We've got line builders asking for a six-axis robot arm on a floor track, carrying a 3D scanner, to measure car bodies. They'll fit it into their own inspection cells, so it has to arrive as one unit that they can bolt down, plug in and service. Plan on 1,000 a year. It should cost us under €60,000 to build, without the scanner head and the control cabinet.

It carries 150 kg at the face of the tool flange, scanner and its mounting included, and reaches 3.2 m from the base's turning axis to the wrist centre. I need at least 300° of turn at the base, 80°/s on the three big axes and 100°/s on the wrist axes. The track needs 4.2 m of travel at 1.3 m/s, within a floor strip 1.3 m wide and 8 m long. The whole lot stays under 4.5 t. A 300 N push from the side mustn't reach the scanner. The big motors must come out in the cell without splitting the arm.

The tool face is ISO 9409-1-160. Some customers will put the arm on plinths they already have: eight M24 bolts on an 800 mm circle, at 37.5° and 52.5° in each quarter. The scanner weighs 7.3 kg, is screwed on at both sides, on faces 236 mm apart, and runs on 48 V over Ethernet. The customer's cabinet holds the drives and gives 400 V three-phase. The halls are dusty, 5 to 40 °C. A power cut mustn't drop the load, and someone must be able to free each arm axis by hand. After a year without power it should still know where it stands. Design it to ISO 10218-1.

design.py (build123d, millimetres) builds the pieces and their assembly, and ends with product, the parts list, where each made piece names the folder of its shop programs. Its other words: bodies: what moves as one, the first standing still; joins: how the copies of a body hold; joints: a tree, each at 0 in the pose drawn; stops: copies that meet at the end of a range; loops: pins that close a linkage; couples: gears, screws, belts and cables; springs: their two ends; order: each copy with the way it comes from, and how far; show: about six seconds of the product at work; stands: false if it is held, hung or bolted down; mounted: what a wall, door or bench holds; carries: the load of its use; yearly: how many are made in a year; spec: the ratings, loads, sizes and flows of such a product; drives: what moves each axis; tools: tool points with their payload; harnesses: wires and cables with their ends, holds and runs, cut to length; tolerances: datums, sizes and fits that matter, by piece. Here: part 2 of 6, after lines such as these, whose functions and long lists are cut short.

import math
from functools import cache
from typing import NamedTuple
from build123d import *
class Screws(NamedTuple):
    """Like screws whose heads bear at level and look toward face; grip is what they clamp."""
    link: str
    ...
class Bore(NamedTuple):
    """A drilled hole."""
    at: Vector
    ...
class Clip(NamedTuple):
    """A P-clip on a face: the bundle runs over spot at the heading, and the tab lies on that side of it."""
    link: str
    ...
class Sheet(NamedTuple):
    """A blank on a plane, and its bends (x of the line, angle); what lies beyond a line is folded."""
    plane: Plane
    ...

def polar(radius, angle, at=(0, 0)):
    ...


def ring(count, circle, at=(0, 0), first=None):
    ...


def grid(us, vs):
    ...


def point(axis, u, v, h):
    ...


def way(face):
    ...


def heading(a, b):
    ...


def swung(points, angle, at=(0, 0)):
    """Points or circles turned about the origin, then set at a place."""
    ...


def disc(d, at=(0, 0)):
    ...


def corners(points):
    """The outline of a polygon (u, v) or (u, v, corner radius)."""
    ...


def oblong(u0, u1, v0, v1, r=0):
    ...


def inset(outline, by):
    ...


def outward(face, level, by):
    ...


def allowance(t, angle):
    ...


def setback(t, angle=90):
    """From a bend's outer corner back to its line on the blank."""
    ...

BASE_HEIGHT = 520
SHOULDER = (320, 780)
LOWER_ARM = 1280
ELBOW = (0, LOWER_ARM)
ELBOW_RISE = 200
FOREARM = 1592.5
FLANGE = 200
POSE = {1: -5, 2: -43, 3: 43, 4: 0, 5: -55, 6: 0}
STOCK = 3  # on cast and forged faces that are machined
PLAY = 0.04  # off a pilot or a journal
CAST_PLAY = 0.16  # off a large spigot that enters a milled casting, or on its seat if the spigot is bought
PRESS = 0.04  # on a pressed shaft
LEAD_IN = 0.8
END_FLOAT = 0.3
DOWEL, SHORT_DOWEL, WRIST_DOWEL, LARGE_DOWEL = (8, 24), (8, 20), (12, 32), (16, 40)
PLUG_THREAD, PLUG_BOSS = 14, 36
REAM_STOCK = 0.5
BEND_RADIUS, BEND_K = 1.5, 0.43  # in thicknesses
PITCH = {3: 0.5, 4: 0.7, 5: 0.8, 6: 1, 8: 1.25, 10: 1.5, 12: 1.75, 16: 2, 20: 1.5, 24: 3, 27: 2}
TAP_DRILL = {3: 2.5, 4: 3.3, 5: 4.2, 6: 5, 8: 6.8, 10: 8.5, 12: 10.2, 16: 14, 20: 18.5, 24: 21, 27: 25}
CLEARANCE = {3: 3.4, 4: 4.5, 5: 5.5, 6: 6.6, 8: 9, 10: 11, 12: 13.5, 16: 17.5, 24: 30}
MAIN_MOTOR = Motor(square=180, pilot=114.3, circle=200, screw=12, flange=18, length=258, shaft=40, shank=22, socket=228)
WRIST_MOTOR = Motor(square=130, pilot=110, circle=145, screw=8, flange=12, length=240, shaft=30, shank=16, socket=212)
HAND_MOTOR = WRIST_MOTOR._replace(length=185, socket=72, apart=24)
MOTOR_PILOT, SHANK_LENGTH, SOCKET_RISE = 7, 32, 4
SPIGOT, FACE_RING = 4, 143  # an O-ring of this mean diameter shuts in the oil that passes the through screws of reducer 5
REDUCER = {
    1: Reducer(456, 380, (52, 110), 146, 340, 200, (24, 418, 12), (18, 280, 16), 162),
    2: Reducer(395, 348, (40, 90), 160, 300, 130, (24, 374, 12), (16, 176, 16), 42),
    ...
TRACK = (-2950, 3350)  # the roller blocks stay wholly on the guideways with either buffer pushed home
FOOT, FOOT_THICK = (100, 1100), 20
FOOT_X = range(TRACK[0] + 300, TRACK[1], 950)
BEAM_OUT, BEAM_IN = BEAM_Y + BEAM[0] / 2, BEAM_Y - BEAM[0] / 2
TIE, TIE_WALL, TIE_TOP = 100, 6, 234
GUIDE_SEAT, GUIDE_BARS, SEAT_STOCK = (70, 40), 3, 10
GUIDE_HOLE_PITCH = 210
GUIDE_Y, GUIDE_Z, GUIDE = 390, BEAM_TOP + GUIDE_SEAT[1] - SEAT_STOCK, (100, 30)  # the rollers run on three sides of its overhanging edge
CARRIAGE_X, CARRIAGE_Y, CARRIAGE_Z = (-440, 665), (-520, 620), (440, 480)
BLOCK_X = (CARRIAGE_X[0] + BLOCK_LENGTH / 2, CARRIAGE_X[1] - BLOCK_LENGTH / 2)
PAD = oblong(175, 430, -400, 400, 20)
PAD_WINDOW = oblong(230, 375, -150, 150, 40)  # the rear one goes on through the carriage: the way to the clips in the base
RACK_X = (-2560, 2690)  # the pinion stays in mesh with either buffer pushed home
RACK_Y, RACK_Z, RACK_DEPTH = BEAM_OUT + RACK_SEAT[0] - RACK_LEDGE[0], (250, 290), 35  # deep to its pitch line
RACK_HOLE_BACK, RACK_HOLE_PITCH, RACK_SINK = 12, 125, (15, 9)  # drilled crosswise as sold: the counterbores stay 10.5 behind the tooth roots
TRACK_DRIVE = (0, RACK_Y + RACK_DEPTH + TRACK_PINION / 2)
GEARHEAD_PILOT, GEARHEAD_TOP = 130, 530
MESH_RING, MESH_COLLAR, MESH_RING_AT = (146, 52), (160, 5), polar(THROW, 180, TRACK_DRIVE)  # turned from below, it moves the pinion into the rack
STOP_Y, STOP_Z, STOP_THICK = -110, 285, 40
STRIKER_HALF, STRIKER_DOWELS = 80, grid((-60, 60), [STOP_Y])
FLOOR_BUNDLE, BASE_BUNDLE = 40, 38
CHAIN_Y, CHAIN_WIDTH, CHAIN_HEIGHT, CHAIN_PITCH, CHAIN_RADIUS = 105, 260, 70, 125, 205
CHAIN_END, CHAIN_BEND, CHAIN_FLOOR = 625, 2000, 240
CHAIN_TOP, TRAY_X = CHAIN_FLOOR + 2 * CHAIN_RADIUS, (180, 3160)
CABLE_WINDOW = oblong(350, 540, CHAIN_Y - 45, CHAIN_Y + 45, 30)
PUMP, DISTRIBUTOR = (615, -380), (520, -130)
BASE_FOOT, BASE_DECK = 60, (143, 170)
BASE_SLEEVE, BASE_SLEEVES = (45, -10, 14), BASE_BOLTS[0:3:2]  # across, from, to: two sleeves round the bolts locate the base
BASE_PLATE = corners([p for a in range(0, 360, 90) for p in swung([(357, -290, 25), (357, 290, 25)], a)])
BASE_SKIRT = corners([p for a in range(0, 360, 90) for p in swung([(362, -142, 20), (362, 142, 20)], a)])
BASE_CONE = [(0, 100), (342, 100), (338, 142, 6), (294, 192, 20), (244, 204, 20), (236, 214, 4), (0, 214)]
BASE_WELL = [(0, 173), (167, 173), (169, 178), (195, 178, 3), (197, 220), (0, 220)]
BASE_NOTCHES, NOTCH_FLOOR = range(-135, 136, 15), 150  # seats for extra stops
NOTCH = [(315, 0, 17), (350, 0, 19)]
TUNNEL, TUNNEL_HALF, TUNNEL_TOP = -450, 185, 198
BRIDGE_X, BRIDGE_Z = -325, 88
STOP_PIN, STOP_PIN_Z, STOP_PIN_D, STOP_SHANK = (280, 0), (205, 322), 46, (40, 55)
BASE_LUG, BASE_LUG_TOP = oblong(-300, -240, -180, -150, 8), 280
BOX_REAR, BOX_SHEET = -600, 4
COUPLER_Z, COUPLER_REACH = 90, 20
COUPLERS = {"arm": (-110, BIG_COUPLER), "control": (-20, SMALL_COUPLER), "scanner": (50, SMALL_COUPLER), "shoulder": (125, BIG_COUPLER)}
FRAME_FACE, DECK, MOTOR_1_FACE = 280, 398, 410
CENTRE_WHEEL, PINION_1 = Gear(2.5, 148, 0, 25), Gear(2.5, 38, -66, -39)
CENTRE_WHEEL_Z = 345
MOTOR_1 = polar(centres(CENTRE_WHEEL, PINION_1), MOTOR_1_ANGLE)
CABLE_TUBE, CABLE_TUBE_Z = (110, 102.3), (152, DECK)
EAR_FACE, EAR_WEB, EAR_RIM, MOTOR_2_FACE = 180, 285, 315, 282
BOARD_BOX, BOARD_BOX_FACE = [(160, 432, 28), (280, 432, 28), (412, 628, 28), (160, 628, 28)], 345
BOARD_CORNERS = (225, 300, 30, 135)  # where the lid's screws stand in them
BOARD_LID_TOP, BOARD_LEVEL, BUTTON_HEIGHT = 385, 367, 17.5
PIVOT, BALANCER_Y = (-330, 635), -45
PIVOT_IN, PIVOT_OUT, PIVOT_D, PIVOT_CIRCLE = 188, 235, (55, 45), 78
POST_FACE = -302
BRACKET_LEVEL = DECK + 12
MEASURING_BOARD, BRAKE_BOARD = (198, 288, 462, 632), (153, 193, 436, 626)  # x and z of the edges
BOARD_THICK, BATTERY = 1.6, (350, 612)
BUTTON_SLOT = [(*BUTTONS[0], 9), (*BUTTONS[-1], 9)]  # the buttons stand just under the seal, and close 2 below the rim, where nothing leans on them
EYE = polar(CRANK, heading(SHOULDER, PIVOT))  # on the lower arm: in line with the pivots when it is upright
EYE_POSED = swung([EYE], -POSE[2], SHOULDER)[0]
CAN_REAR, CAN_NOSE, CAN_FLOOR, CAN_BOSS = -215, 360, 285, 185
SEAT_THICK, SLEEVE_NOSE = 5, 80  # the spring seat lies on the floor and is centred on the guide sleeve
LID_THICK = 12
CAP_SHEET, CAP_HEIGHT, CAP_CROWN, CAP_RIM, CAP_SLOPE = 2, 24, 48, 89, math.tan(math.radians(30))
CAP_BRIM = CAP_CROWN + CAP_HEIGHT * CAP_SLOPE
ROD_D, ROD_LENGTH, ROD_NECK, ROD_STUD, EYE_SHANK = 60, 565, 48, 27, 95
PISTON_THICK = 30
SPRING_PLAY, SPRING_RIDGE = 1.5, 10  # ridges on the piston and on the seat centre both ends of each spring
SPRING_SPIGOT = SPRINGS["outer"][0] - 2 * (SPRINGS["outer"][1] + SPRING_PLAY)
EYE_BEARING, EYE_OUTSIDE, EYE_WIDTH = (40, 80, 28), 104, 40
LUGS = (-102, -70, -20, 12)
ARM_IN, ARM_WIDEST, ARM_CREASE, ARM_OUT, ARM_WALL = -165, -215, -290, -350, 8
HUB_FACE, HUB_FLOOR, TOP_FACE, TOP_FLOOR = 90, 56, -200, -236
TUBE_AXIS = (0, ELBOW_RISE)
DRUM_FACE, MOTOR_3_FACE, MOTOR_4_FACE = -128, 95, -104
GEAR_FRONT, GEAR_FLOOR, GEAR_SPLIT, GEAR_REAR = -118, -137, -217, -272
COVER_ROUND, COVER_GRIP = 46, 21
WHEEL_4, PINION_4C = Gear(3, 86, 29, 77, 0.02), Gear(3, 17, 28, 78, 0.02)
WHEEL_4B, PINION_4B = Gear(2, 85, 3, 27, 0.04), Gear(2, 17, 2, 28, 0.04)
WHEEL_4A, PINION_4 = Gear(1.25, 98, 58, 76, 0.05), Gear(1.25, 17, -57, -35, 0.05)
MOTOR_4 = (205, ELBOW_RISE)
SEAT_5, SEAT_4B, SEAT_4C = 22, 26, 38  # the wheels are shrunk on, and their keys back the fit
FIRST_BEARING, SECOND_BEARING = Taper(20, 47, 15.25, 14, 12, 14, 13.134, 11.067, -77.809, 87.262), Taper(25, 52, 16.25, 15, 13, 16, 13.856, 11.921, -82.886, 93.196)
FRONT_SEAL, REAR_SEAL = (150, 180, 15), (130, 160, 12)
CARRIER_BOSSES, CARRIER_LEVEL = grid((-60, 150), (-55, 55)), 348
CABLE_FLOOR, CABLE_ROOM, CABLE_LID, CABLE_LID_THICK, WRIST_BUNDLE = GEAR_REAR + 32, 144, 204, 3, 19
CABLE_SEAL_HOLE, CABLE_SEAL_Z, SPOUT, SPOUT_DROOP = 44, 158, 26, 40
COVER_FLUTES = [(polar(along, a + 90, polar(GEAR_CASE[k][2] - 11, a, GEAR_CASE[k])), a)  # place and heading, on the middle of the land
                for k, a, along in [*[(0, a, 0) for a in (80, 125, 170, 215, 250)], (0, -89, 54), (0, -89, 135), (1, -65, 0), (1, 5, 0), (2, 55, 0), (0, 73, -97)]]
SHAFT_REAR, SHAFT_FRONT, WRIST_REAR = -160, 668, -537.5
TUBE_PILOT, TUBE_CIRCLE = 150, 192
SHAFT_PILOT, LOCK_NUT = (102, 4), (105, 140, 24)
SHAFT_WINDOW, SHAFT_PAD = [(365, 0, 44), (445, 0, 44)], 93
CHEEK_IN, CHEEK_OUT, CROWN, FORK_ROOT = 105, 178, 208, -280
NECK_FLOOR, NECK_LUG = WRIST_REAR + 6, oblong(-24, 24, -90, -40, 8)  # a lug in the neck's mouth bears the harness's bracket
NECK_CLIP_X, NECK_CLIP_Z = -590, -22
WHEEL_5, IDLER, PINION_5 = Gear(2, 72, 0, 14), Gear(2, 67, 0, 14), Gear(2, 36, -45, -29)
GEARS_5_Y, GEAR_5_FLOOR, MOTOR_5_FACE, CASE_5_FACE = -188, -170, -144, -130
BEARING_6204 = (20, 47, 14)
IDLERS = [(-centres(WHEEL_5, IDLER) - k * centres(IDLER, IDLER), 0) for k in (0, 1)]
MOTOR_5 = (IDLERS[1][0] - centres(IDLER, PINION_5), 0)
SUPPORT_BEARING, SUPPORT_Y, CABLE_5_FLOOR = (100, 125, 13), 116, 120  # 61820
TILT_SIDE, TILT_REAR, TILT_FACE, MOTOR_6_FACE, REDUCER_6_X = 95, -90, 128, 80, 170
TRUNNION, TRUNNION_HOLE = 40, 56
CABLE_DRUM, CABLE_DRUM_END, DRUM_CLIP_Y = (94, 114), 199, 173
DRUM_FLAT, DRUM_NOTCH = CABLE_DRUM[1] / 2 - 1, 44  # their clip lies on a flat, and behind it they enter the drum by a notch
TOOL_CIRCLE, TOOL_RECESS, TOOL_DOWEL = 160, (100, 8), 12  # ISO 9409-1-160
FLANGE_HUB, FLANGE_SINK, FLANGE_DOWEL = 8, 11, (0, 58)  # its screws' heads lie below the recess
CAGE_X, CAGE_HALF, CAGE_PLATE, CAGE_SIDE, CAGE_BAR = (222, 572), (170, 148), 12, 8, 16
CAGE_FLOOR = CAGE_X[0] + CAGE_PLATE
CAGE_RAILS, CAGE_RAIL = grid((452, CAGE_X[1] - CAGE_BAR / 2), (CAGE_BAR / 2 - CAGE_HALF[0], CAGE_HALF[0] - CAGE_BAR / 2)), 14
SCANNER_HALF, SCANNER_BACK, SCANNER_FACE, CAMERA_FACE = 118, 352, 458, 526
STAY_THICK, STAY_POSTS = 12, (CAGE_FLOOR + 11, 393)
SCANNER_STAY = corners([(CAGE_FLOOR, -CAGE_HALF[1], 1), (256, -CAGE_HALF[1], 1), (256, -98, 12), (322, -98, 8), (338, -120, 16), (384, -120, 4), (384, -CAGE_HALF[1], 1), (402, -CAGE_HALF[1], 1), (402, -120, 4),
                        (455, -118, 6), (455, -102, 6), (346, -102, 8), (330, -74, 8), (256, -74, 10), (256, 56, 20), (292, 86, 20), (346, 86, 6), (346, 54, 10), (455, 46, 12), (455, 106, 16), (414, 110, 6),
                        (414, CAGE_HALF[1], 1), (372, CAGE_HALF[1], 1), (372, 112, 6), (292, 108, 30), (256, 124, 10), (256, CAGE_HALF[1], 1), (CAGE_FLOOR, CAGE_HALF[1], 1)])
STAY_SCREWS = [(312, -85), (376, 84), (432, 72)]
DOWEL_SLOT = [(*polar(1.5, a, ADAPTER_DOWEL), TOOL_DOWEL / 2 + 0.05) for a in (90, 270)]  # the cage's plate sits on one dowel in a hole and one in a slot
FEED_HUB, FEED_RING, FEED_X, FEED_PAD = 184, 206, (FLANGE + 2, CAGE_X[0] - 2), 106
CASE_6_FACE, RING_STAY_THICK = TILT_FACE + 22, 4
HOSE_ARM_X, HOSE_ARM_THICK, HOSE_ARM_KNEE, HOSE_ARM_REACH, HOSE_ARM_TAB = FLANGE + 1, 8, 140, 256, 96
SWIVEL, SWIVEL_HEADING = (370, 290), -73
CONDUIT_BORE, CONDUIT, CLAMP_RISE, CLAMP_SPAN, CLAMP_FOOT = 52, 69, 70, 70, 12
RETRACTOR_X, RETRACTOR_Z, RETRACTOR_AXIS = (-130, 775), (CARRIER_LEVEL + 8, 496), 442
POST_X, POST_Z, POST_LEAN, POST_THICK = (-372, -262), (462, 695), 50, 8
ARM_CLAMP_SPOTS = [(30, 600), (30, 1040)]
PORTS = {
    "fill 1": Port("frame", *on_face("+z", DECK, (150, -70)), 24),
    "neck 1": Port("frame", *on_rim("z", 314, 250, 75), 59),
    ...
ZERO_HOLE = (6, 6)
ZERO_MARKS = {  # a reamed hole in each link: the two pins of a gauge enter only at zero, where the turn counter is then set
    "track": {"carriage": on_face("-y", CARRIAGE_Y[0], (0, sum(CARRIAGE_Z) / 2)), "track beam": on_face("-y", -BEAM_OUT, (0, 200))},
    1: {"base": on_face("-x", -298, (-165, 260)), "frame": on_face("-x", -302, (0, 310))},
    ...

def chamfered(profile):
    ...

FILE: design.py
def stepped(start, *steps, bore=0):
    """A shaft from start through (diameter, up to), with a lead-in at both ends."""
    line = [(d / 2, h) for (d, end), begin in zip(steps, [start, *(s[1] for s in steps)]) for h in (begin, end)]
    mouth = [LEAD_IN] * (bore > 15)
    return chamfered([(bore / 2, start, *mouth), (*line[0], LEAD_IN), *line[1:-1], (*line[-1], LEAD_IN), (bore / 2, line[-1][1], *mouth)])


def tip(gear):
    return gear.module * (gear.teeth + 2) / 2


def wheel_blank(gear, bore):
    return stepped(gear.start, (2 * tip(gear), gear.end), bore=bore)


def pinion_blank(gear, neck, motor):
    return stepped(gear.start, (2 * tip(gear), gear.end), (neck, -MOTOR_PILOT), (motor.shank + PRESS, SHANK_END))


SHANK_END, SHANK_FLAT = SHANK_LENGTH - MOTOR_PILOT, 2
GEAR_ROOM, WHEEL_4_HUB = GEAR_FLOOR - GEAR_SPLIT, SHAFT_REAR - GEAR_SPLIT
FLANGE_THICK = FLANGE - REDUCER_6_X
TRUNNION_JOURNAL, TRUNNION_SHOULDER, TRUNNION_END = SUPPORT_BEARING[0] - PLAY / 2, SUPPORT_Y + SUPPORT_BEARING[2] + END_FLOAT - TILT_SIDE, CABLE_DRUM_END - TILT_SIDE
IDLER_BORE = BEARING_6204[1] - PRESS / 2
TUBE_LENGTH = CABLE_TUBE_Z[1] - CABLE_TUBE_Z[0]
EYE_PIN_LENGTH = LUGS[3] - LUGS[0] + 2  # its washer seats on its end, clear of the cast lugs
ROD_BUSH, ROD_WIPER, TUBE_SEAL = (ROD_D, 65, 40), (ROD_D, 75, 8), (CABLE_TUBE[0], 130, 12)
ROD_THREADS = [(ROD_NECK, 2, -60, -34), (ROD_STUD, PITCH[ROD_STUD], ROD_LENGTH + 36, ROD_LENGTH + 6)]  # diameter, pitch, from its free end to its relief
PROFILE = {
    "stop pin": stepped(-STOP_SHANK[1], (STOP_SHANK[0] + 2 * PRESS, 0), (STOP_PIN_D, STOP_PIN_Z[1] - STOP_PIN_Z[0])),
    "cable tube": stepped(0, (CABLE_TUBE[0], TUBE_LENGTH - 22), (CABLE_TUBE[0] + 2 * PRESS, TUBE_LENGTH), (113.5, TUBE_LENGTH + 4), bore=CABLE_TUBE[1]),
    "centre wheel": chamfered([(60, 4), (80, 4), (80, 0, LEAD_IN), (tip(CENTRE_WHEEL), 0, LEAD_IN), (tip(CENTRE_WHEEL), CENTRE_WHEEL.end, LEAD_IN), (168, CENTRE_WHEEL.end), (160, 14), (60, 14)]),
    "pinion 1": pinion_blank(PINION_1, 36, MAIN_MOTOR),
    "pinion 4": pinion_blank(PINION_4, 18, WRIST_MOTOR),
    "pinion 5": pinion_blank(PINION_5, 28, WRIST_MOTOR),
    "first pinion shaft": stepped(-FIRST_BEARING.width, (FIRST_BEARING.bore + PRESS / 2, 0), (26, PINION_4B.start), (2 * tip(PINION_4B), PINION_4B.end), (28.5, WHEEL_4A.start), (SEAT_4B + PRESS, GEAR_ROOM),
                                  (FIRST_BEARING.bore + PRESS / 2, GEAR_ROOM + FIRST_BEARING.width)),
    "second pinion shaft": stepped(-SECOND_BEARING.width, (SECOND_BEARING.bore + PRESS / 2, 0), (32, 2), (SEAT_4C + 2 * PRESS, WHEEL_4B.end), (43, PINION_4C.start), (2 * tip(PINION_4C), PINION_4C.end), (32, GEAR_ROOM),
                                   (SECOND_BEARING.bore + PRESS / 2, GEAR_ROOM + SECOND_BEARING.width)),
    "mesh ring": stepped(-MESH_RING[1], (MESH_RING[0] - 2 * PLAY, -MESH_COLLAR[1]), (MESH_COLLAR[0] - 1, 0), bore=GEARHEAD_PILOT - 4),
    "base sleeve": stepped(BASE_SLEEVE[1], (BASE_SLEEVE[0] - 2 * PLAY, BASE_SLEEVE[2]), bore=CLEARANCE[24]),
    "first wheel": wheel_blank(WHEEL_4A, SEAT_4B),
    "second wheel": wheel_blank(WHEEL_4B, SEAT_4C),
    "wheel 4": chamfered([(31, WHEEL_4_HUB, 2), (SHAFT_PILOT[0] / 2, WHEEL_4_HUB), (SHAFT_PILOT[0] / 2, WHEEL_4_HUB + SHAFT_PILOT[1], LEAD_IN), (104, WHEEL_4_HUB + SHAFT_PILOT[1]),
                          (110, WHEEL_4.end), (tip(WHEEL_4), WHEEL_4.end, LEAD_IN), (tip(WHEEL_4), WHEEL_4.start, LEAD_IN),
                          (REAR_SEAL[0] / 2, WHEEL_4.start), (REAR_SEAL[0] / 2, -15, 2), (57, -15, 2), (57, WHEEL_4_HUB - 16), (31, WHEEL_4_HUB - 16, 2)]),
    "idler": chamfered([(IDLER_BORE / 2, 0, LEAD_IN), (tip(IDLER), 0, LEAD_IN), (tip(IDLER), IDLER.end, LEAD_IN), (30, IDLER.end), (30, IDLER.end + 2), (21, IDLER.end + 2), (21, IDLER.end),
                        (IDLER_BORE / 2, IDLER.end)]),
    "wheel 5": wheel_blank(WHEEL_5, SEAT_5),
    "idler stud": stepped(-3, (27, 0), (BEARING_6204[0] - PLAY / 2, 23.5), bore=CLEARANCE[8]),
    "trunnion": chamfered([(TRUNNION_HOLE / 2, 0, LEAD_IN), ((SUPPORT_BEARING[0] - CAST_PLAY) / 2, 0, LEAD_IN), ((SUPPORT_BEARING[0] - CAST_PLAY) / 2, 12), (TRUNNION_JOURNAL / 2, 12),
                           (TRUNNION_JOURNAL / 2, TRUNNION_SHOULDER), (53.5, TRUNNION_SHOULDER), (53.5, TRUNNION_SHOULDER + 2), (CABLE_DRUM[1] / 2, TRUNNION_SHOULDER + 2, LEAD_IN),
                           (CABLE_DRUM[1] / 2, TRUNNION_END, 1.5), (CABLE_DRUM[0] / 2, TRUNNION_END, 1.5), (CABLE_DRUM[0] / 2, TRUNNION), (TRUNNION_HOLE / 2, TRUNNION, 2)]),
    "tool flange": chamfered([(15, SPIGOT + 1), (REDUCER[6].spigot / 2, SPIGOT + 1), (REDUCER[6].spigot / 2, 0, LEAD_IN), (REDUCER[6].output / 2, 0, 1), (REDUCER[6].output / 2, FLANGE_HUB),
                              (100, FLANGE_HUB, 2), (100, FLANGE_THICK, 1), (TOOL_RECESS[0] / 2, FLANGE_THICK, LEAD_IN), (TOOL_RECESS[0] / 2, FLANGE_THICK - TOOL_RECESS[1]), (15, FLANGE_THICK - TOOL_RECESS[1])]),
    "pivot pin": stepped(-10, (98, 0), (PIVOT_D[0] - PLAY, PIVOT_OUT - CAN_BOSS - 0.2), (PIVOT_D[1] - 1.5 * PLAY, PIVOT_OUT - CAN_BOSS + 23)),
    "eye pin": stepped(-5, (48, 0), (EYE_BEARING[0] - PLAY / 2, EYE_PIN_LENGTH)),
    "eye spacer": stepped(0, (48, (LUGS[2] - LUGS[1] - EYE_BEARING[2] - END_FLOAT) / 2), bore=EYE_BEARING[0] + 0.5),  # faced at assembly to suit the cast gap
    "piston rod": stepped(-60, (ROD_NECK, -34), (45, -29), (ROD_NECK - PLAY, 0), (ROD_D - 1.5 * PLAY, ROD_LENGTH), (ROD_STUD - 3, ROD_LENGTH + 6), (ROD_STUD, ROD_LENGTH + 36)),
    "piston": chamfered([(ROD_NECK / 2, -PISTON_THICK, LEAD_IN), (60, -PISTON_THICK), (145, -12), (145, 0, 2), (SPRING_SPIGOT / 2, 0), (SPRING_SPIGOT / 2, SPRING_RIDGE, 1), (34, SPRING_RIDGE), (34, 0),
                         (ROD_NECK / 2, 0, LEAD_IN)]),
    "spring seat": chamfered([((SLEEVE_NOSE + END_FLOAT) / 2, -SEAT_THICK, LEAD_IN), (144, -SEAT_THICK, LEAD_IN), (144, 0), (SPRING_SPIGOT / 2, 0), (SPRING_SPIGOT / 2, SPRING_RIDGE, 1),
                              ((SLEEVE_NOSE + END_FLOAT) / 2, SPRING_RIDGE, LEAD_IN)]),
    "guide sleeve": chamfered([(ROD_BUSH[1] / 2, -100, LEAD_IN), (SLEEVE_NOSE / 2, -100, 2), (SLEEVE_NOSE / 2, -30), (45 - CAST_PLAY / 2, -25), (45 - CAST_PLAY / 2, 0), (73, 0), (73, 12, 2), (ROD_WIPER[1] / 2, 12, LEAD_IN),
                               (ROD_WIPER[1] / 2, 12 - ROD_WIPER[2]), (ROD_BUSH[1] / 2, 12 - ROD_WIPER[2])]),
    "balancer cap": [(0, 0), (CAP_CROWN, 0, 3 * CAP_SHEET), (CAP_BRIM, CAP_HEIGHT, 4 * CAP_SHEET), (CAP_RIM, CAP_HEIGHT), (CAP_RIM, CAP_HEIGHT - CAP_SHEET),
                     (CAP_BRIM + CAP_SHEET * CAP_SLOPE, CAP_HEIGHT - CAP_SHEET, 3 * CAP_SHEET), (CAP_CROWN + CAP_SHEET * CAP_SLOPE, -CAP_SHEET, 4 * CAP_SHEET), (0, -CAP_SHEET)],  # spun; these are radii
}
TEETH = {"centre wheel": CENTRE_WHEEL, "pinion 1": PINION_1, "pinion 4": PINION_4, "first wheel": WHEEL_4A, "first pinion shaft": PINION_4B, "second wheel": WHEEL_4B,
         "second pinion shaft": PINION_4C, "wheel 4": WHEEL_4, "pinion 5": PINION_5, "idler": IDLER, "wheel 5": WHEEL_5}
FLATS = {"pinion 1": MAIN_MOTOR, "pinion 4": WRIST_MOTOR, "pinion 5": WRIST_MOTOR}
KEYSEATS = {"first pinion shaft": (SEAT_4B, WHEEL_4A), "second pinion shaft": (SEAT_4C, WHEEL_4B)}
KEYWAYS = {"first wheel": SEAT_4B, "second wheel": SEAT_4C, "wheel 5": SEAT_5}

# ---------------------------------------------------------------- sheet and plate


def strip(plane, t, lengths, v0, v1, angle=90):
    """A strip bent the same way between legs of these outside lengths."""
    lines = [sum(lengths[:k + 1]) - (2 * k + 1) * setback(t, angle) for k in range(len(lengths))]
    return Sheet(plane, t, oblong(0, lines[-1] + setback(t, angle), v0, v1, 6), tuple((line, angle) for line in lines[:-1]))


X, Y, Z = Vector(1, 0, 0), Vector(0, 1, 0), Vector(0, 0, 1)
CARRIER_HALF, RETRACTOR_FEET, FOOT_SCREW_Y = 148, (45, 330, 470), (-118, 134)
HOSE_ARM_BENDS = [HOSE_ARM_KNEE + k * (HOSE_ARM_REACH - HOSE_ARM_KNEE) * math.sqrt(2) - (2 * k + 1) * setback(HOSE_ARM_THICK, 45) for k in (0, 1)]
HOSE_ARM_END = HOSE_ARM_BENDS[1] + HOSE_ARM_TAB - setback(HOSE_ARM_THICK, 45)
SHEET = {
    "track foot": Sheet(Plane.XY, FOOT_THICK, oblong(-FOOT[0] / 2, FOOT[0] / 2, -FOOT[1] / 2, FOOT[1] / 2, 20)),
    "chain tray": Sheet(Plane.XY.offset(TIE_TOP), CHAIN_FLOOR - TIE_TOP, oblong(*TRAY_X, -60, BEAM_IN - 5, 6), windows=(CABLE_WINDOW,)),
    "carriage": Sheet(Plane.XY.offset(CARRIAGE_Z[0]), CARRIAGE_Z[1] - CARRIAGE_Z[0], oblong(*CARRIAGE_X, *CARRIAGE_Y, 10),
                      windows=(disc(MESH_RING[0] - 2 * STOCK, MESH_RING_AT), CABLE_WINDOW, swung(PAD_WINDOW, 180))),
    "striker": Sheet(Plane((0, STOP_Y + STOP_THICK / 2, 0), X, -Y), STOP_THICK,
                     corners([(side * x, z, r) for side in (1, -1) for x, z, r in ((STRIKER_HALF, STOP_Z - 30, 6), (STRIKER_HALF, STOP_Z + 45, 40), (150, 400, 10), (150, CARRIAGE_Z[0], 4))[::side]])),
    "end stop": Sheet(Plane((-STOP_THICK / 2, 0, 0), Y, X), STOP_THICK,
                      corners([(-BEAM_IN, TIE_TOP - TIE), (BEAM_IN, TIE_TOP - TIE), (BEAM_IN, TIE_TOP - 4), (STOP_Y + 40, TIE_TOP - 4, 8), (STOP_Y + 40, STOP_Z + 35, 8), (-BEAM_IN, STOP_Z + 35)])),
    "robot pad": Sheet(Plane.XY.offset(CARRIAGE_Z[1]), BASE_HEIGHT - CARRIAGE_Z[1], PAD, windows=(PAD_WINDOW,)),
    "chain bracket": strip(Plane((540, CHAIN_Y, CARRIAGE_Z[1]), X, Z), 6, (122, CHAIN_TOP - CARRIAGE_Z[1], 66), -CHAIN_WIDTH / 2, CHAIN_WIDTH / 2),
    "connector box": strip(Plane((TUNNEL + 36, -TUNNEL_HALF - BOX_SHEET, 0), -X, Y), BOX_SHEET, (TUNNEL + 36 - BOX_REAR, 2 * (TUNNEL_HALF + BOX_SHEET), TUNNEL + 36 - BOX_REAR), 4, TUNNEL_TOP - 0.5),
    "box lid": strip(Plane((TUNNEL + 36, 0, TUNNEL_TOP + BOX_SHEET), -X, -Z), BOX_SHEET, (206, 24), -196, 196),
    "button seal": Sheet(Plane((0, BOARD_LID_TOP + 1, 0), X, -Y), 1, inset(BUTTON_SLOT, -8)),
    "hose post": strip(Plane((sum(POST_X) / 2, POST_FACE - POST_THICK, POST_Z[0]), Z, Y), POST_THICK, (POST_Z[1] - POST_Z[0], 120), (POST_X[0] - POST_X[1]) / 2, (POST_X[1] - POST_X[0]) / 2, POST_LEAN),
    "hose plate": Sheet(Plane((0, EAR_RIM + 8, 0), X, -Y), 8, [(121, 801, 16), (137, 861, 16), (-44, 854, 26)]),
    "harness bracket": Sheet(Plane((0, -205, BRACKET_LEVEL), -Y, Z), 6, corners([(0, 98, 6), (185, 98, 20), (310, 140, 10), (310, 196, 10), (255, 196, 10), (185, 156, 20), (0, 156, 6)]), ((155 - setback(6), 90),)),
    "elbow bracket": strip(Plane((66, TOP_FLOOR - STOCK, LOWER_ARM), -X, -Y), 6, (49, 134), -30, 30),
    "wrist bracket": strip(Plane((NECK_FLOOR, 0, NECK_CLIP_Z - 38), Z, -X), 6, (38, NECK_FLOOR - NECK_CLIP_X + 12), -30, 30),
    "retractor carrier": Sheet(Plane.XY.offset(CARRIER_LEVEL), RETRACTOR_Z[0] - CARRIER_LEVEL,
                               corners([(x, side * y, 20) for side in (1, -1) for x, y in ((535, CARRIER_HALF), (15, CARRIER_HALF), (-85, 77))[::side]]), windows=(oblong(190, 440, -88, 88, 30),)),
    "hose arm": Sheet(Plane((HOSE_ARM_X, 0, 0), Z, X), HOSE_ARM_THICK,
                      corners([(-15, -112, 4), (-15, -310, 70), (190, -310, 60), (260, -342, 60), (HOSE_ARM_END, -342, 10), (HOSE_ARM_END, -238, 10), (44, -238, 24), (44, -112, 4)]),
                      tuple((line, 45) for line in HOSE_ARM_BENDS)),
    "ring stay": strip(Plane((CASE_6_FACE, 0, REDUCER[6].pilot / 2 + 0.5), Z, X), RING_STAY_THICK, (FEED_PAD + RING_STAY_THICK - REDUCER[6].pilot / 2 - 0.5, FEED_X[1] - CASE_6_FACE), -30, 30),
    "balancer lid": Sheet(Plane((CAN_REAR - LID_THICK, 0, 0), Y, X), LID_THICK, [(*spot, 130) for spot in ring(8, 116)], windows=(disc(110),)),
    "cable lid": Sheet(Plane((GEAR_REAR - CABLE_LID_THICK, 0, 0), Y, X), CABLE_LID_THICK, disc(CABLE_LID, TUBE_AXIS), windows=(disc(CABLE_SEAL_HOLE, (0, CABLE_SEAL_Z)),)),
    "window cover": Sheet(Plane((0, SHAFT_PAD + 3, 0), X, -Y), 3, SHAFT_WINDOW),
    "cage plate": Sheet(Plane((CAGE_X[0], 0, 0), Y, X), CAGE_PLATE, oblong(-CAGE_HALF[0], CAGE_HALF[0], -CAGE_HALF[1], CAGE_HALF[1], 4), windows=(disc(88), DOWEL_SLOT)),
    "cage side": Sheet(Plane.XY.offset(CAGE_HALF[1]), CAGE_SIDE, oblong(*CAGE_X, -CAGE_HALF[0], CAGE_HALF[0], 8),
                       windows=tuple(oblong(*span, CAGE_BAR - CAGE_HALF[0], CAGE_HALF[0] - CAGE_BAR, 12)
                                     for span in ((STAY_POSTS[0] + CAGE_BAR / 2, STAY_POSTS[1] - CAGE_BAR / 2), (STAY_POSTS[1] + CAGE_BAR / 2, CAGE_X[1] - CAGE_BAR)))),
    "scanner stay": Sheet(Plane((0, -SCANNER_HALF, 0), X, -Y), STAY_THICK, SCANNER_STAY),
}

# ---------------------------------------------------------------- links, in the pose
LINK = {"track": Location(), "carriage": Location(), "base": Pos(0, 0, BASE_HEIGHT)}
LINK["frame"] = LINK["base"] * Rot(0, 0, POSE[1])
LINK["lower arm"] = LINK["frame"] * Pos(SHOULDER[0], 0, SHOULDER[1]) * Rot(0, POSE[2], 0)
LINK["arm housing"] = LINK["lower arm"] * Pos(0, 0, LOWER_ARM) * Rot(0, POSE[3], 0)
LINK["forearm"] = LINK["arm housing"] * Pos(0, 0, ELBOW_RISE) * Rot(POSE[4], 0, 0)
LINK["wrist"] = LINK["forearm"] * Pos(FOREARM, 0, 0)
LINK["tilt"] = LINK["wrist"] * Rot(0, POSE[5], 0)
LINK["tool"] = LINK["tilt"] * Rot(POSE[6], 0, 0)
LINK["balancer"] = LINK["frame"] * Pos(PIVOT[0], BALANCER_Y, PIVOT[1]) * Rot(0, -heading(PIVOT, EYE_POSED), 0)
LINK["post top"] = LINK["frame"] * Pos(sum(POST_X) / 2, POST_FACE - POST_THICK, POST_Z[1]) * Rot(-POST_LEAN, 0, 0)

# ---------------------------------------------------------------- what holds the harness and the conduit
CLIPS = {
    "under carriage": Clip("carriage", "-z", CARRIAGE_Z[0], (-400, 10), 0, BASE_BUNDLE),
    "carriage front": Clip("carriage", "-z", CARRIAGE_Z[0], (290, CHAIN_Y), 0, BASE_BUNDLE),
    "track motor": Clip("carriage", "+z", CARRIAGE_Z[1], (440, 460), -45, 14),
    "grease line": Clip("carriage", "+x", CARRIAGE_X[1], (0, sum(CARRIAGE_Z) / 2 + 8), 0, 6, -1),
    "right grease 1": Clip("carriage", "-z", CARRIAGE_Z[0], (370, -270), 5, 6),
    "right grease 2": Clip("carriage", "-z", CARRIAGE_Z[0], (-110, -305), 35, 6),
    "left grease 1": Clip("carriage", "-z", CARRIAGE_Z[0], (370, 250), -5, 6, -1),
    "left grease 2": Clip("carriage", "-z", CARRIAGE_Z[0], (-110, 305), -35, 6, -1),
    "pinion grease": Clip("carriage", "-z", CARRIAGE_Z[0], (370, 370), -35, 6),
    "chain head": Clip("carriage", "+z", CHAIN_TOP + 6, (CHAIN_END - 12, CHAIN_Y), 0, FLOOR_BUNDLE, screw=16),
    "chain foot": Clip("track", "+z", CHAIN_FLOOR + 6, (CHAIN_END - 12, CHAIN_Y), 0, FLOOR_BUNDLE, screw=16),
    "arm in base": Clip("base", "-z", BRIDGE_Z, (BRIDGE_X, -75), 15, 19, -1),
    "control in base": Clip("base", "-z", BRIDGE_Z, (BRIDGE_X, -10), 0, 14),
    "shoulder in base": Clip("base", "-z", BRIDGE_Z, (BRIDGE_X, 70), -14, 19),
    "arm on deck": Clip("frame", "+z", DECK + 14, (55, -175), -85, 29, -1),
    "control on deck": Clip("frame", "+z", DECK + 14, (140, 85), 40, 14, -1),
    "shoulder on ear": Clip("frame", "-y", EAR_FACE - 8, (72, 560), 100, 19),
    "shoulder bracket": Clip("frame", "-y", -360, (160, 540), 45, 29, -1),
    "lower arm": Clip("lower arm", "+y", ARM_OUT + ARM_WALL, (62, 530), 90, 29),
    "upper window": Clip("lower arm", "+y", ARM_OUT + ARM_WALL, (-4, 776), 90, 29, -1),
    "elbow axis": Clip("lower arm", "-x", 17, (-362, LOWER_ARM), 130, 29, -1),
    "housing top": Clip("arm housing", "+z", 312, (244, -26), 90, 29),
    "housing drum": Clip("arm housing", "-z", -134, (-20, 50), 0, 19),
    "gear case": Clip("arm housing", "-z", -22, (-190, 50), 0, 19),
    "wrist neck": Clip("wrist", "+z", NECK_CLIP_Z, (NECK_CLIP_X, 0), 0, WRIST_BUNDLE),
    "cable cheek": Clip("wrist", "+y", CABLE_5_FLOOR + 15, (-255, 0), -20, 14),
    "cable drum": Clip("tilt", "-x", -DRUM_FLAT, (DRUM_CLIP_Y, 0), 270, 14),
    "hose arm": Clip("tilt", "+x", HOSE_ARM_X + HOSE_ARM_THICK, (282, 62), 265, 8, -1, 12),
}
CONDUIT_CLAMPS = [  # link, face, level, spot, heading
    ("frame", "-y", EAR_RIM, (-10, 845), 165),
    ("post top", "-y", 0, (0, 68), 90),
    *[("lower arm", "-y", ARM_OUT, spot, 90) for spot in ARM_CLAMP_SPOTS],
    ("tilt", "+z", HOSE_ARM_REACH, SWIVEL, SWIVEL_HEADING),
]


# ---------------------------------------------------------------- screws
# Grade 12.9 (the base bolts 8.8), set with thread locker; oil plugs and the faces under covers get liquid sealant, which is no piece
# In the fork and the tilt housing they engage 1.6 diameters or more, and get the torque of grade 8.8: M6 10, M8 24 and M10 47 N m.
def motor_screws(link, face, level, motor, at=(0, 0), length=0):
    return Screws(link, face, outward(face, level, motor.flange), ring(4, motor.circle, at), motor.screw, length or motor.flange + motor.screw, motor.flange)


def ring_screws(link, face, level, pattern, length, grip, at=(0, 0)):
    return Screws(link, face, level, ring(*pattern[:2], at), pattern[2], length, grip)


def cheek_spots():
    """Along the gear cover's rim: round both ends, and evenly down both sides."""
    front, rear = [polar(128, a) for a in range(-96, 97, 24)], [polar(69, a, (-405, 0)) for a in range(100, 261, 40)]
    (x0, z0), (x1, z1) = front[-1], rear[0]
    return front + rear + [(x0 + (x1 - x0) * k / 7, side * (z0 + (z1 - z0) * k / 7)) for k in range(1, 7) for side in (1, -1)]


def board_spots(edges):
    return grid((edges[0] + 5, edges[1] - 5), (edges[2] + 5, (edges[2] + edges[3]) / 2, edges[3] - 5))


GUIDE_SCREW_X, GUIDE_SCREW_Y = range(TRACK[0] + GUIDE_HOLE_PITCH // 2, TRACK[1], GUIDE_HOLE_PITCH), BEAM_OUT - GUIDE_SEAT[0] / 2
CASE_6_SPOTS, CAGE_FACES = ring(*REDUCER[6].case_ring[:2]), (("top", "+z"), ("bottom", "-z"))
SCREWS = {
    "guideways": Screws("track", "+z", GUIDE_Z + 17, grid(GUIDE_SCREW_X, (-GUIDE_SCREW_Y, GUIDE_SCREW_Y)), 12, 35, 17),
    "rack": Screws("track", "+z", RACK_Z[1] - RACK_SINK[1], grid(range(RACK_X[0] + RACK_HOLE_PITCH // 2, RACK_X[1], RACK_HOLE_PITCH), [RACK_Y + RACK_HOLE_BACK]), 8, 45, RACK_Z[1] - RACK_Z[0] - RACK_SINK[1]),
    "track earth": Screws("track", "-y", BEAM_IN - 1, [(420, 160)], 8, 12, 1),
    "tray": Screws("track", "+z", CHAIN_FLOOR, grid(FOOT_X[3:], [-45]), 6, 12, CHAIN_FLOOR - TIE_TOP),
    "chain foot": Screws("track", "+z", CHAIN_FLOOR + 6, grid([CHAIN_END - 10], (CHAIN_Y - 100, CHAIN_Y + 100)), 6, 12, 6),
    "chain head": Screws("carriage", "+z", CHAIN_TOP + 6, grid([CHAIN_END - 10], (CHAIN_Y - 100, CHAIN_Y + 100)), 6, 12, 6),
    "chain bracket": Screws("carriage", "+z", CARRIAGE_Z[1] + 6, grid([560], (CHAIN_Y - 80, CHAIN_Y + 80)), 8, 20, 6),
    "roller blocks": Screws("carriage", "+z", CARRIAGE_Z[1], grid([x + d for x in BLOCK_X for d in (-55, 55)], (-485, 485)), 16, 60, 40),
    "pads": Screws("carriage", "+z", BASE_HEIGHT, grid((-395, -210, 210, 395), (-376, 376)), 16, 60, 40),
    "striker": Screws("carriage", "+z", CARRIAGE_Z[1], grid((-120, 0, 120), [STOP_Y]), 16, 60, 40),
    "track pinion": Screws("carriage", "-z", RACK_Z[0] - 5, [TRACK_DRIVE], 12, 30, 5),
    "gearhead": Screws("carriage", "+z", CARRIAGE_Z[1] + 15, ring(4, 200, TRACK_DRIVE), 10, 30, 15),
    "motor 7": motor_screws("carriage", "+z", GEARHEAD_TOP, WRIST_MOTOR, TRACK_DRIVE),
    "pump": Screws("carriage", "+z", CARRIAGE_Z[1] + 6, grid([PUMP[0]], (PUMP[1] - 56, PUMP[1] + 56)), 6, 16, 6),
    "distributor": Screws("carriage", "+z", CARRIAGE_Z[1] + 6, grid([DISTRIBUTOR[0] + 70], (DISTRIBUTOR[1] - 35, DISTRIBUTOR[1] + 35)), 6, 16, 6),
    "box right": Screws("base", "-y", -TUNNEL_HALF - BOX_SHEET, grid([TUNNEL + 18], (40, 160)), 6, 12, BOX_SHEET),
    "box left": Screws("base", "+y", TUNNEL_HALF + BOX_SHEET, grid([TUNNEL + 18], (40, 160)), 6, 12, BOX_SHEET),
    "box lid": Screws("base", "+z", TUNNEL_TOP + BOX_SHEET, grid([TUNNEL + 18], (-140, 0, 140)), 6, 12, BOX_SHEET),
    "base earth": Screws("base", "+y", TUNNEL_HALF + 1, [(TUNNEL + 62, 100)], 8, 12, 1),
    "couplers": Screws("base", "-x", BOX_REAR - 4, [p for y, c in COUPLERS.values() for p in ring(4, c[2] * math.sqrt(2), (y, COUPLER_Z))], 4, 8, 4),
    "output 1": ring_screws("base", "-z", BASE_DECK[0], REDUCER[1].output_ring, 50, 27),
    "case 1": ring_screws("frame", "-z", FRAME_FACE - 42, REDUCER[1].case_ring, 60, 42),
    "centre wheel": Screws("frame", "+z", CENTRE_WHEEL_Z + 14, ring(6, 140), 8, 20, 10),
    "motor 1": motor_screws("frame", "+z", MOTOR_1_FACE, MAIN_MOTOR, MOTOR_1),

    "case 2": ring_screws("frame", "-y", EAR_FACE - 50, REDUCER[2].case_ring, 70, 50, SHOULDER),
    "motor 2": motor_screws("frame", "+y", MOTOR_2_FACE, MAIN_MOTOR, SHOULDER),
    "board lid": Screws("frame", "+y", BOARD_BOX_FACE + 7, [polar(20, a, c) for c, a in zip(BOARD_BOX, BOARD_CORNERS)] + [(140, 530), (286, 648)], 6, 16, 7),
    "measuring board": Screws("frame", "-y", BOARD_LEVEL - BOARD_THICK, board_spots(MEASURING_BOARD), 3, 8, BOARD_THICK),
    "brake board": Screws("frame", "-y", BOARD_LEVEL - BOARD_THICK, board_spots(BRAKE_BOARD), 3, 8, BOARD_THICK),
    "battery": Screws("frame", "+y", EAR_WEB + 3, grid((BATTERY[0] - 40, BATTERY[0] + 40), [BATTERY[1]]), 4, 8, 3),
    "right pivot": Screws("frame", "-y", BALANCER_Y - PIVOT_OUT - 10, ring(4, PIVOT_CIRCLE, PIVOT), 8, 25, 10),
    "left pivot": Screws("frame", "+y", BALANCER_Y + PIVOT_OUT + 10, ring(4, PIVOT_CIRCLE, PIVOT), 8, 25, 10),
    "hose post": Screws("frame", "-y", POST_FACE - POST_THICK, grid((-322, -282), (480, 525)), 10, 25, POST_THICK),
    "hose plate": Screws("frame", "+y", EAR_RIM + 8, [polar(200, a, SHOULDER) for a in (156, 174)], 8, 20, 8),
    "harness bracket": Screws("frame", "+z", BRACKET_LEVEL + 6, grid((112, 142), [-225]), 8, 16, 6),
    "balancer lid": Screws("balancer", "-x", CAN_REAR - LID_THICK, ring(8, 336), 10, 30, LID_THICK),
    "balancer cap": Screws("balancer", "-x", CAN_REAR - LID_THICK - CAP_SHEET, ring(4, 160), 6, 12, CAP_SHEET),
    "guide sleeve": Screws("balancer", "+x", CAN_NOSE + 12, ring(6, 124), 8, 25, 12),
    "output 2": ring_screws("lower arm", "-y", HUB_FLOOR, REDUCER[2].output_ring, 60, HUB_FACE - HUB_FLOOR),
    "output 3": ring_screws("lower arm", "-y", TOP_FLOOR, REDUCER[3].output_ring, 60, TOP_FACE - TOP_FLOOR, ELBOW),
    "eye pin": Screws("lower arm", "+y", LUGS[0] + EYE_PIN_LENGTH + 5, [EYE], 12, 20, 5),
    "elbow bracket": Screws("lower arm", "-y", TOP_FLOOR - STOCK - 6, grid([52], (LOWER_ARM - 18, LOWER_ARM + 18)), 6, 16, 6),
    "case 3": ring_screws("arm housing", "-y", DRUM_FACE - 40, REDUCER[3].case_ring, 55, 40),
    "motor 3": motor_screws("arm housing", "+y", MOTOR_3_FACE, MAIN_MOTOR),
    "motor 4": motor_screws("arm housing", "+x", MOTOR_4_FACE, WRIST_MOTOR, MOTOR_4),
    "gear cover": Screws("arm housing", "-x", GEAR_SPLIT - COVER_GRIP, [spot for spot, _ in COVER_FLUTES], 8, 35, COVER_GRIP),
    "cable lid": Screws("arm housing", "-x", GEAR_REAR - CABLE_LID_THICK, ring(6, 180, TUBE_AXIS, first=0), 6, 12, CABLE_LID_THICK),
    "carrier": Screws("arm housing", "+z", CARRIER_LEVEL + 8, CARRIER_BOSSES, 10, 20, 8),
    "retractor": Screws("arm housing", "+z", RETRACTOR_Z[0] + 31, grid(RETRACTOR_FEET[::2], FOOT_SCREW_Y[:1]), 8, 40, 31),
    "retractor below": Screws("arm housing", "-z", CARRIER_LEVEL, grid(RETRACTOR_FEET[1:], FOOT_SCREW_Y[1:]), 8, 20, 8),
    "wheel 4": Screws("forearm", "-x", SHAFT_REAR - 16, [spot for k, spot in enumerate(ring(16, 85, first=0)) if k % 4], 8, 30, 16),
    "window cover": Screws("forearm", "+y", SHAFT_PAD + 3, [(332, 0), (478, 0)], 5, 10, 3),
    "extender rear": Screws("forearm", "+x", SHAFT_FRONT + 28, ring(12, TUBE_CIRCLE), 10, 45, 28),
    "extender front": Screws("wrist", "-x", WRIST_REAR - 20, ring(12, TUBE_CIRCLE), 10, 45, 20),
    "wrist bracket": Screws("wrist", "-x", NECK_FLOOR - 6, grid((-12, 12), [NECK_CLIP_Z - 28]), 6, 16, 6),
    "motor 5": motor_screws("wrist", "+y", MOTOR_5_FACE, WRIST_MOTOR, MOTOR_5, length=25),
    "case 5": ring_screws("wrist", "-y", -152, REDUCER[5].case_ring, 35, 22),
    "idler studs": Screws("wrist", "-y", GEARS_5_Y - 3, IDLERS, 8, 40, 27),
    "gear cheek": Screws("wrist", "-y", -CHEEK_OUT - 8, cheek_spots(), 6, 20, 8),
    "cable cheek": Screws("wrist", "+y", CHEEK_OUT + 8, [(113, 0), (-478, 0), *grid([-60], (-110, 110)), *grid([-330], (-97.5, 97.5))], 6, 20, 8),
    "output 5": ring_screws("tilt", "-y", -TILT_SIDE - 64, REDUCER[5].output_ring, 80, 64),
    "trunnion": Screws("tilt", "+y", TILT_SIDE + TRUNNION, ring(6, 82), 6, 50, TRUNNION),
    "motor 6": motor_screws("tilt", "-x", MOTOR_6_FACE, HAND_MOTOR, length=25),
    "motor cap": Screws("tilt", "-x", TILT_REAR - 8, ring(4, 154, first=0), 5, 16, 8),
    "case 6": Screws("tilt", "+x", CASE_6_FACE, [spot for spot in CASE_6_SPOTS if abs(spot[0]) > 20], 6, 35, 22),
    "ring stays": Screws("tilt", "+x", CASE_6_FACE + RING_STAY_THICK, [spot for spot in CASE_6_SPOTS if abs(spot[0]) < 20], 6, 40, 22 + RING_STAY_THICK),
    **{f"feed-through {name}": Screws("tilt", face, outward(face, 0, FEED_PAD + RING_STAY_THICK), grid([sum(FEED_X) / 2], (-20, 20)), 6, 12, RING_STAY_THICK) for name, face in CAGE_FACES},
    "hose arm": Screws("tilt", "-x", HOSE_ARM_X, grid([124], (-3, 26)), 6, 16, HOSE_ARM_THICK),
    "output 6": ring_screws("tool", "+x", FLANGE - TOOL_RECESS[1] - FLANGE_SINK, REDUCER[6].output_ring, 30, FLANGE_THICK - TOOL_RECESS[1] - FLANGE_SINK),
    "tool": Screws("tool", "+x", CAGE_FLOOR, ring(6, TOOL_CIRCLE, first=0), 12, 50, CAGE_FLOOR - FLANGE),
    **{f"scanner {name}": Screws("tool", face, outward(face, 0, SCANNER_HALF + STAY_THICK), STAY_SCREWS, 6, 20, STAY_THICK) for name, face in (("right", "-y"), ("left", "+y"))},
    **{f"{group} {name}": Screws("tool", face, outward(face, 0, CAGE_HALF[1] + CAGE_SIDE), spots, 6, 20, CAGE_SIDE) for name, face in CAGE_FACES for group, spots in (
        ("cage", grid([CAGE_X[0] + CAGE_PLATE / 2], (-150, 0, 150))), ("rails", CAGE_RAILS), ("stays", grid(STAY_POSTS, (-SCANNER_HALF - STAY_THICK / 2, SCANNER_HALF + STAY_THICK / 2))))},
    **{f"clip {name}": Screws(c.link, c.face, outward(c.face, c.level, 3), [polar(c.d / 2 + 12, c.heading + 90 * c.side, c.spot)], 6, c.screw, 3) for name, c in CLIPS.items()},
    **{f"clamp {k}": Screws(link, face, outward(face, level, CLAMP_FOOT), [polar(CLAMP_SPAN / 2, turn + a, spot) for a in (0, 180)], 8, 20, CLAMP_FOOT)
       for k, (link, face, level, spot, turn) in enumerate(CONDUIT_CLAMPS, 1)},
}


# ================================================================ modelling features
def belt(outline):
    """For each circle: where the belt runs on to it, the middle of its arc, and where the belt leaves it."""
    normals = [heading(a, b) - math.degrees(math.acos((a[2] - b[2]) / math.dist(a[:2], b[:2]))) for a, b in zip(outline, outline[1:] + outline[:1])]
    arcs = []
    for circle, on, off in zip(outline, normals[-1:] + normals, normals):
        sweep = (off - on) % 360 if circle[2] >= 0 else -((on - off) % 360)
        arcs.append([polar(circle[2], a, circle) for a in (on, on + sweep / 2, off)])
    return arcs


def loop(outline, lay):
    """The outline as a wire; lay sets each (u, v) in space."""
    if len(outline) == 1:
        u, v, r = outline[0]
        centre, across, up = lay(u, v), lay(u + 1, v), lay(u, v + 1)
        return Wire.make_circle(r, Plane(centre, across - centre, (across - centre).cross(up - centre)))
    arcs, edges = [[lay(*p) for p in arc] for arc in belt(outline)], []
    for arc, following in zip(arcs, arcs[1:] + arcs[:1]):
        if (arc[0] - arc[2]).length > 1e-6:
            edges.append(Edge.make_three_point_arc(*arc))
        edges.append(Edge.make_line(arc[2], following[0]))
    return Wire(edges)


def softened(solid, axis, ends):
    """Rounds the rims at the given (level, radius)."""
    for level, radius in ends:
        if radius:
            solid = solid.fillet(radius, [e for e in solid.edges() if all(abs((e @ t).dot(way(axis)) - level) < 1e-4 for t in (0, 0.5, 1))])
    return solid


def pad(axis, outline, start, end, rounds=(0, 0)):
    """An outline extruded along an axis, its rims rounded."""
    solid = Solid.extrude(Face(loop(outline, lambda u, v: point(axis, u, v, start))), way(axis) * (end - start))
    return softened(solid, axis, zip((start, end), rounds))


def lofted(axis, levels, rounds=(0, 0), ruled=True):
    """A loft through (level, outline), its rims rounded."""
    solid = Solid.make_loft([loop(outline, lambda u, v: point(axis, u, v, h)) for h, outline in levels], ruled=ruled)
    return softened(solid, axis, zip((levels[0][0], levels[-1][0]), rounds))


def drafted(axis, outline, levels, rounds=(0, 0)):
    """A loft through (level, inset) of one outline."""
    return lofted(axis, [(h, inset(outline, by)) for h, by in levels], rounds)


def turned(axis, profile, at=(0, 0)):
    section = Face(loop(corners(profile), lambda r, h: point(axis, at[0] + r, at[1], h)))
    return Solid.revolve(section, 360, Axis(point(axis, *at, 0), way(axis)))


def rod(axis, d, start, end, at=(0, 0)):
    return pad(axis, disc(d, at), start, end)


def sleeve(axis, inside, outside, start, end, at=(0, 0)):
    return turned(axis, [(inside / 2, start), (outside / 2, start), (outside / 2, end), (inside / 2, end)], at)


def block(x0, x1, y0, y1, z0, z1):
    return pad("z", oblong(*sorted((x0, x1)), *sorted((y0, y1))), z0, z1)


def polygon(count, across, r=0):
    return corners([(*p, r) for p in ring(count, across / math.cos(math.pi / count))])


def cut(solids):
    add(solids, mode=Mode.SUBTRACT)


def mill(seats):
    tools = []
    for s in seats:
        axis, top, (u, v, r) = s.face[1], outward(s.face, s.level, s.height), s.outline[0]
        tools.append(sleeve(axis, 2 * (r - s.land), 2 * r, s.level, top, (u, v)) if len(s.outline) == 1 else pad(axis, s.outline, s.level, top))
        if s.mouth is not None:
            tools.append(turned(axis, [(r - 1, outward(s.face, s.mouth, -LEAD_IN - 1)), (r + LEAD_IN, s.mouth), (r - 1, s.mouth)], (u, v)))
    if tools:
        cut(tools)


def drill(bores):
    tools = []
    for b in bores:
        mouth = [(b.tap / 2, 0), (b.tap / 2, b.tap_depth), (b.d / 2, b.tap_depth)] if b.tap else [(b.d / 2, 0)]
        floor = [((b.d - REAM_STOCK) / 2, b.depth), (0, b.depth + 0.3 * (b.d - REAM_STOCK))] if b.ream else [(0, b.depth + 0.3 * b.d)]
        tools.append(Plane(b.at, z_dir=b.along).location * turned("z", [(0, 0), *mouth, (b.d / 2, b.depth), *floor]))
    if tools:
        cut(tools)


def holes(face, level, spots, d, depth, ream=False):
    return [Bore(point(face, *spot, level), -way(face), d, depth, ream=ream) for spot in spots]


def dowel_holes(face, level, spots, dowel=DOWEL, through=0):
    return holes(face, level, spots, dowel[0], max(through, dowel[1] / 2) + 2, ream=True)


def zero_holes(piece):
    return [Bore(marks[piece][0], -marks[piece][1], *ZERO_HOLE, ream=True) for marks in ZERO_MARKS.values() if piece in marks]


def thread(at, along, size, depth):
    return Bore(Vector(at), Vector(along), TAP_DRILL[size], depth + 2 * PITCH[size], size, depth)


def threads(face, level, spots, size, depth):
    return [thread(point(face, *spot, level), -way(face), size, depth) for spot in spots]


def passing(*names):
    """Clearance holes for these screws."""
    return [b for s in map(SCREWS.get, names) for b in holes(s.face, s.level, s.spots, CLEARANCE[s.size], s.grip + 0.5)]


def tapped(*names, through=0):
    """Threads for these screws: blind, or through a wall of that thickness."""
    return [thread(point(s.face, *spot, s.level) - way(s.face) * s.grip, -way(s.face), s.size, max(through, s.length - s.grip) + 2 * PITCH[s.size])
            for s in map(SCREWS.get, names) for spot in s.spots]


def buffer_holes(buffer, places, y):
    return [thread(point("y", *spot, y), -point("y", *polar(1, turn), 0), buffer[2], 2 * buffer[2]) for spot, turn in places]


def port_holes(*names):
    return [thread(p.at, -p.out, 20, min(p.depth, 36))._replace(depth=p.depth + 3) for p in map(PORTS.get, names)]


def port_boss(name, length, stock=0):
    p = PORTS[name]
    return Solid.make_cone(PLUG_BOSS / 2, PLUG_BOSS / 2 + 1, length + stock, Plane(p.at + p.out * stock, z_dir=-p.out))


def carried(bores, source, target):
    """Holes of one link's frame, as another sees them."""
    place = LINK[target].inverse() * LINK[source]
    return [b._replace(at=(place * Pos(b.at)).position, along=(place * Pos(b.along)).position - place.position) for b in bores]


def hob(gear):
    """Cuts 20 degree involute teeth about z, one of them on +x."""
    pitch = gear.module * gear.teeth / 2
    base, root = pitch * math.cos(math.radians(20)), pitch - 1.25 * gear.module

    def involute(r):
        return math.tan(math.acos(base / r)) - math.acos(base / r)

    def flank(r, tooth, side):
        half = (math.pi * gear.module / 2 - gear.backlash) / (2 * pitch) + involute(pitch) - involute(max(r, base))
        return Vector(*polar(r, 360 * tooth / gear.teeth + side * math.degrees(half)), gear.start)

    foot, crest, edges = max(base, root), tip(gear) + 0.1, []
    for k in range(gear.teeth):
        edges += [Edge.make_three_point_arc(*(flank(r, k, side) for r in (foot, (foot + crest) / 2, crest))) for side in (-1, 1)]
        gap = [flank(foot, k, 1), *([flank(root, k, 1), flank(root, k + 1, -1)] if foot > root else []), flank(foot, k + 1, -1)]
        edges += [Edge.make_line(a, b) for a, b in [(flank(crest, k, -1), flank(crest, k, 1)), *zip(gap, gap[1:])]]
    cut(Solid.extrude(Face(Wire.make_circle(crest + 2, Plane.XY.offset(gear.start)), [Wire.combine(edges)[0]]), (0, 0, gear.end - gear.start)))


def bend_axis(sheet, line, angle):
    t = sheet.thickness
    return Axis((line - allowance(t, angle) / 2, 0, t + BEND_RADIUS * t if angle > 0 else -BEND_RADIUS * t), (0, -math.copysign(1, angle), 0))


def legs(sheet):
    """Where each flat stretch of the blank comes to lie."""
    places = [sheet.plane.location]
    for line, angle in sheet.bends:
        hinge = bend_axis(sheet, line, angle).position
        places.append(places[-1] * Pos(hinge) * Rot(0, -angle, 0) * Pos(-hinge) * Pos(-allowance(sheet.thickness, angle), 0, 0))
    return places


def fold(sheet):
    """Adds the blank, bent."""
    blank, start, far = pad("z", sheet.outline, 0, sheet.thickness), -5000, 5000
    for window in sheet.windows:
        blank = blank.cut(pad("z", window, 0, sheet.thickness))
    for place, (line, angle) in zip(legs(sheet), [*sheet.bends, (far, 0)]):
        end = line - allowance(sheet.thickness, angle) / 2
        leg = blank.cut(block(-far - 1, start, -far, far, -1, far), block(end, far + 1, -far, far, -1, far))
        add(place * leg)
        for face in [f for f in leg.faces() if abs(f.center().X - end) < 1e-5]:
            add(place * Solid.revolve(face, abs(angle), bend_axis(sheet, line, angle)))
        start = 2 * line - end


# ================================================================ castings: each as poured, then machined
@cache
def base_skin():
    with BuildPart() as skin:
        add(drafted("z", BASE_SKIRT, [(-STOCK, 0), (134, 4)], (0, 10)))
        add(drafted("z", BASE_PLATE, [(-STOCK, 0), (BASE_FOOT + STOCK, 2)], (0, 6)))
        add(turned("z", BASE_CONE))
        cut([drafted("z", swung(NOTCH, a), [(NOTCH_FLOOR, 0), (200, -2)], (4, 0)) for a in BASE_NOTCHES if a])
        add(drafted("z", disc(76, STOP_PIN), [(140, 0), (STOP_PIN_Z[0], 4)], (0, 5)))
        add(pad("x", corners([(-TUNNEL_HALF, -STOCK), (TUNNEL_HALF, -STOCK), (TUNNEL_HALF, TUNNEL_TOP, 8), (-TUNNEL_HALF, TUNNEL_TOP, 8)]), TUNNEL, -205))
        add(drafted("z", BASE_LUG, [(TUNNEL_TOP - 4, 0), (BASE_LUG_TOP, 2.5)], (0, 4)))
        cut(turned("z", BASE_WELL))
    return skin.part
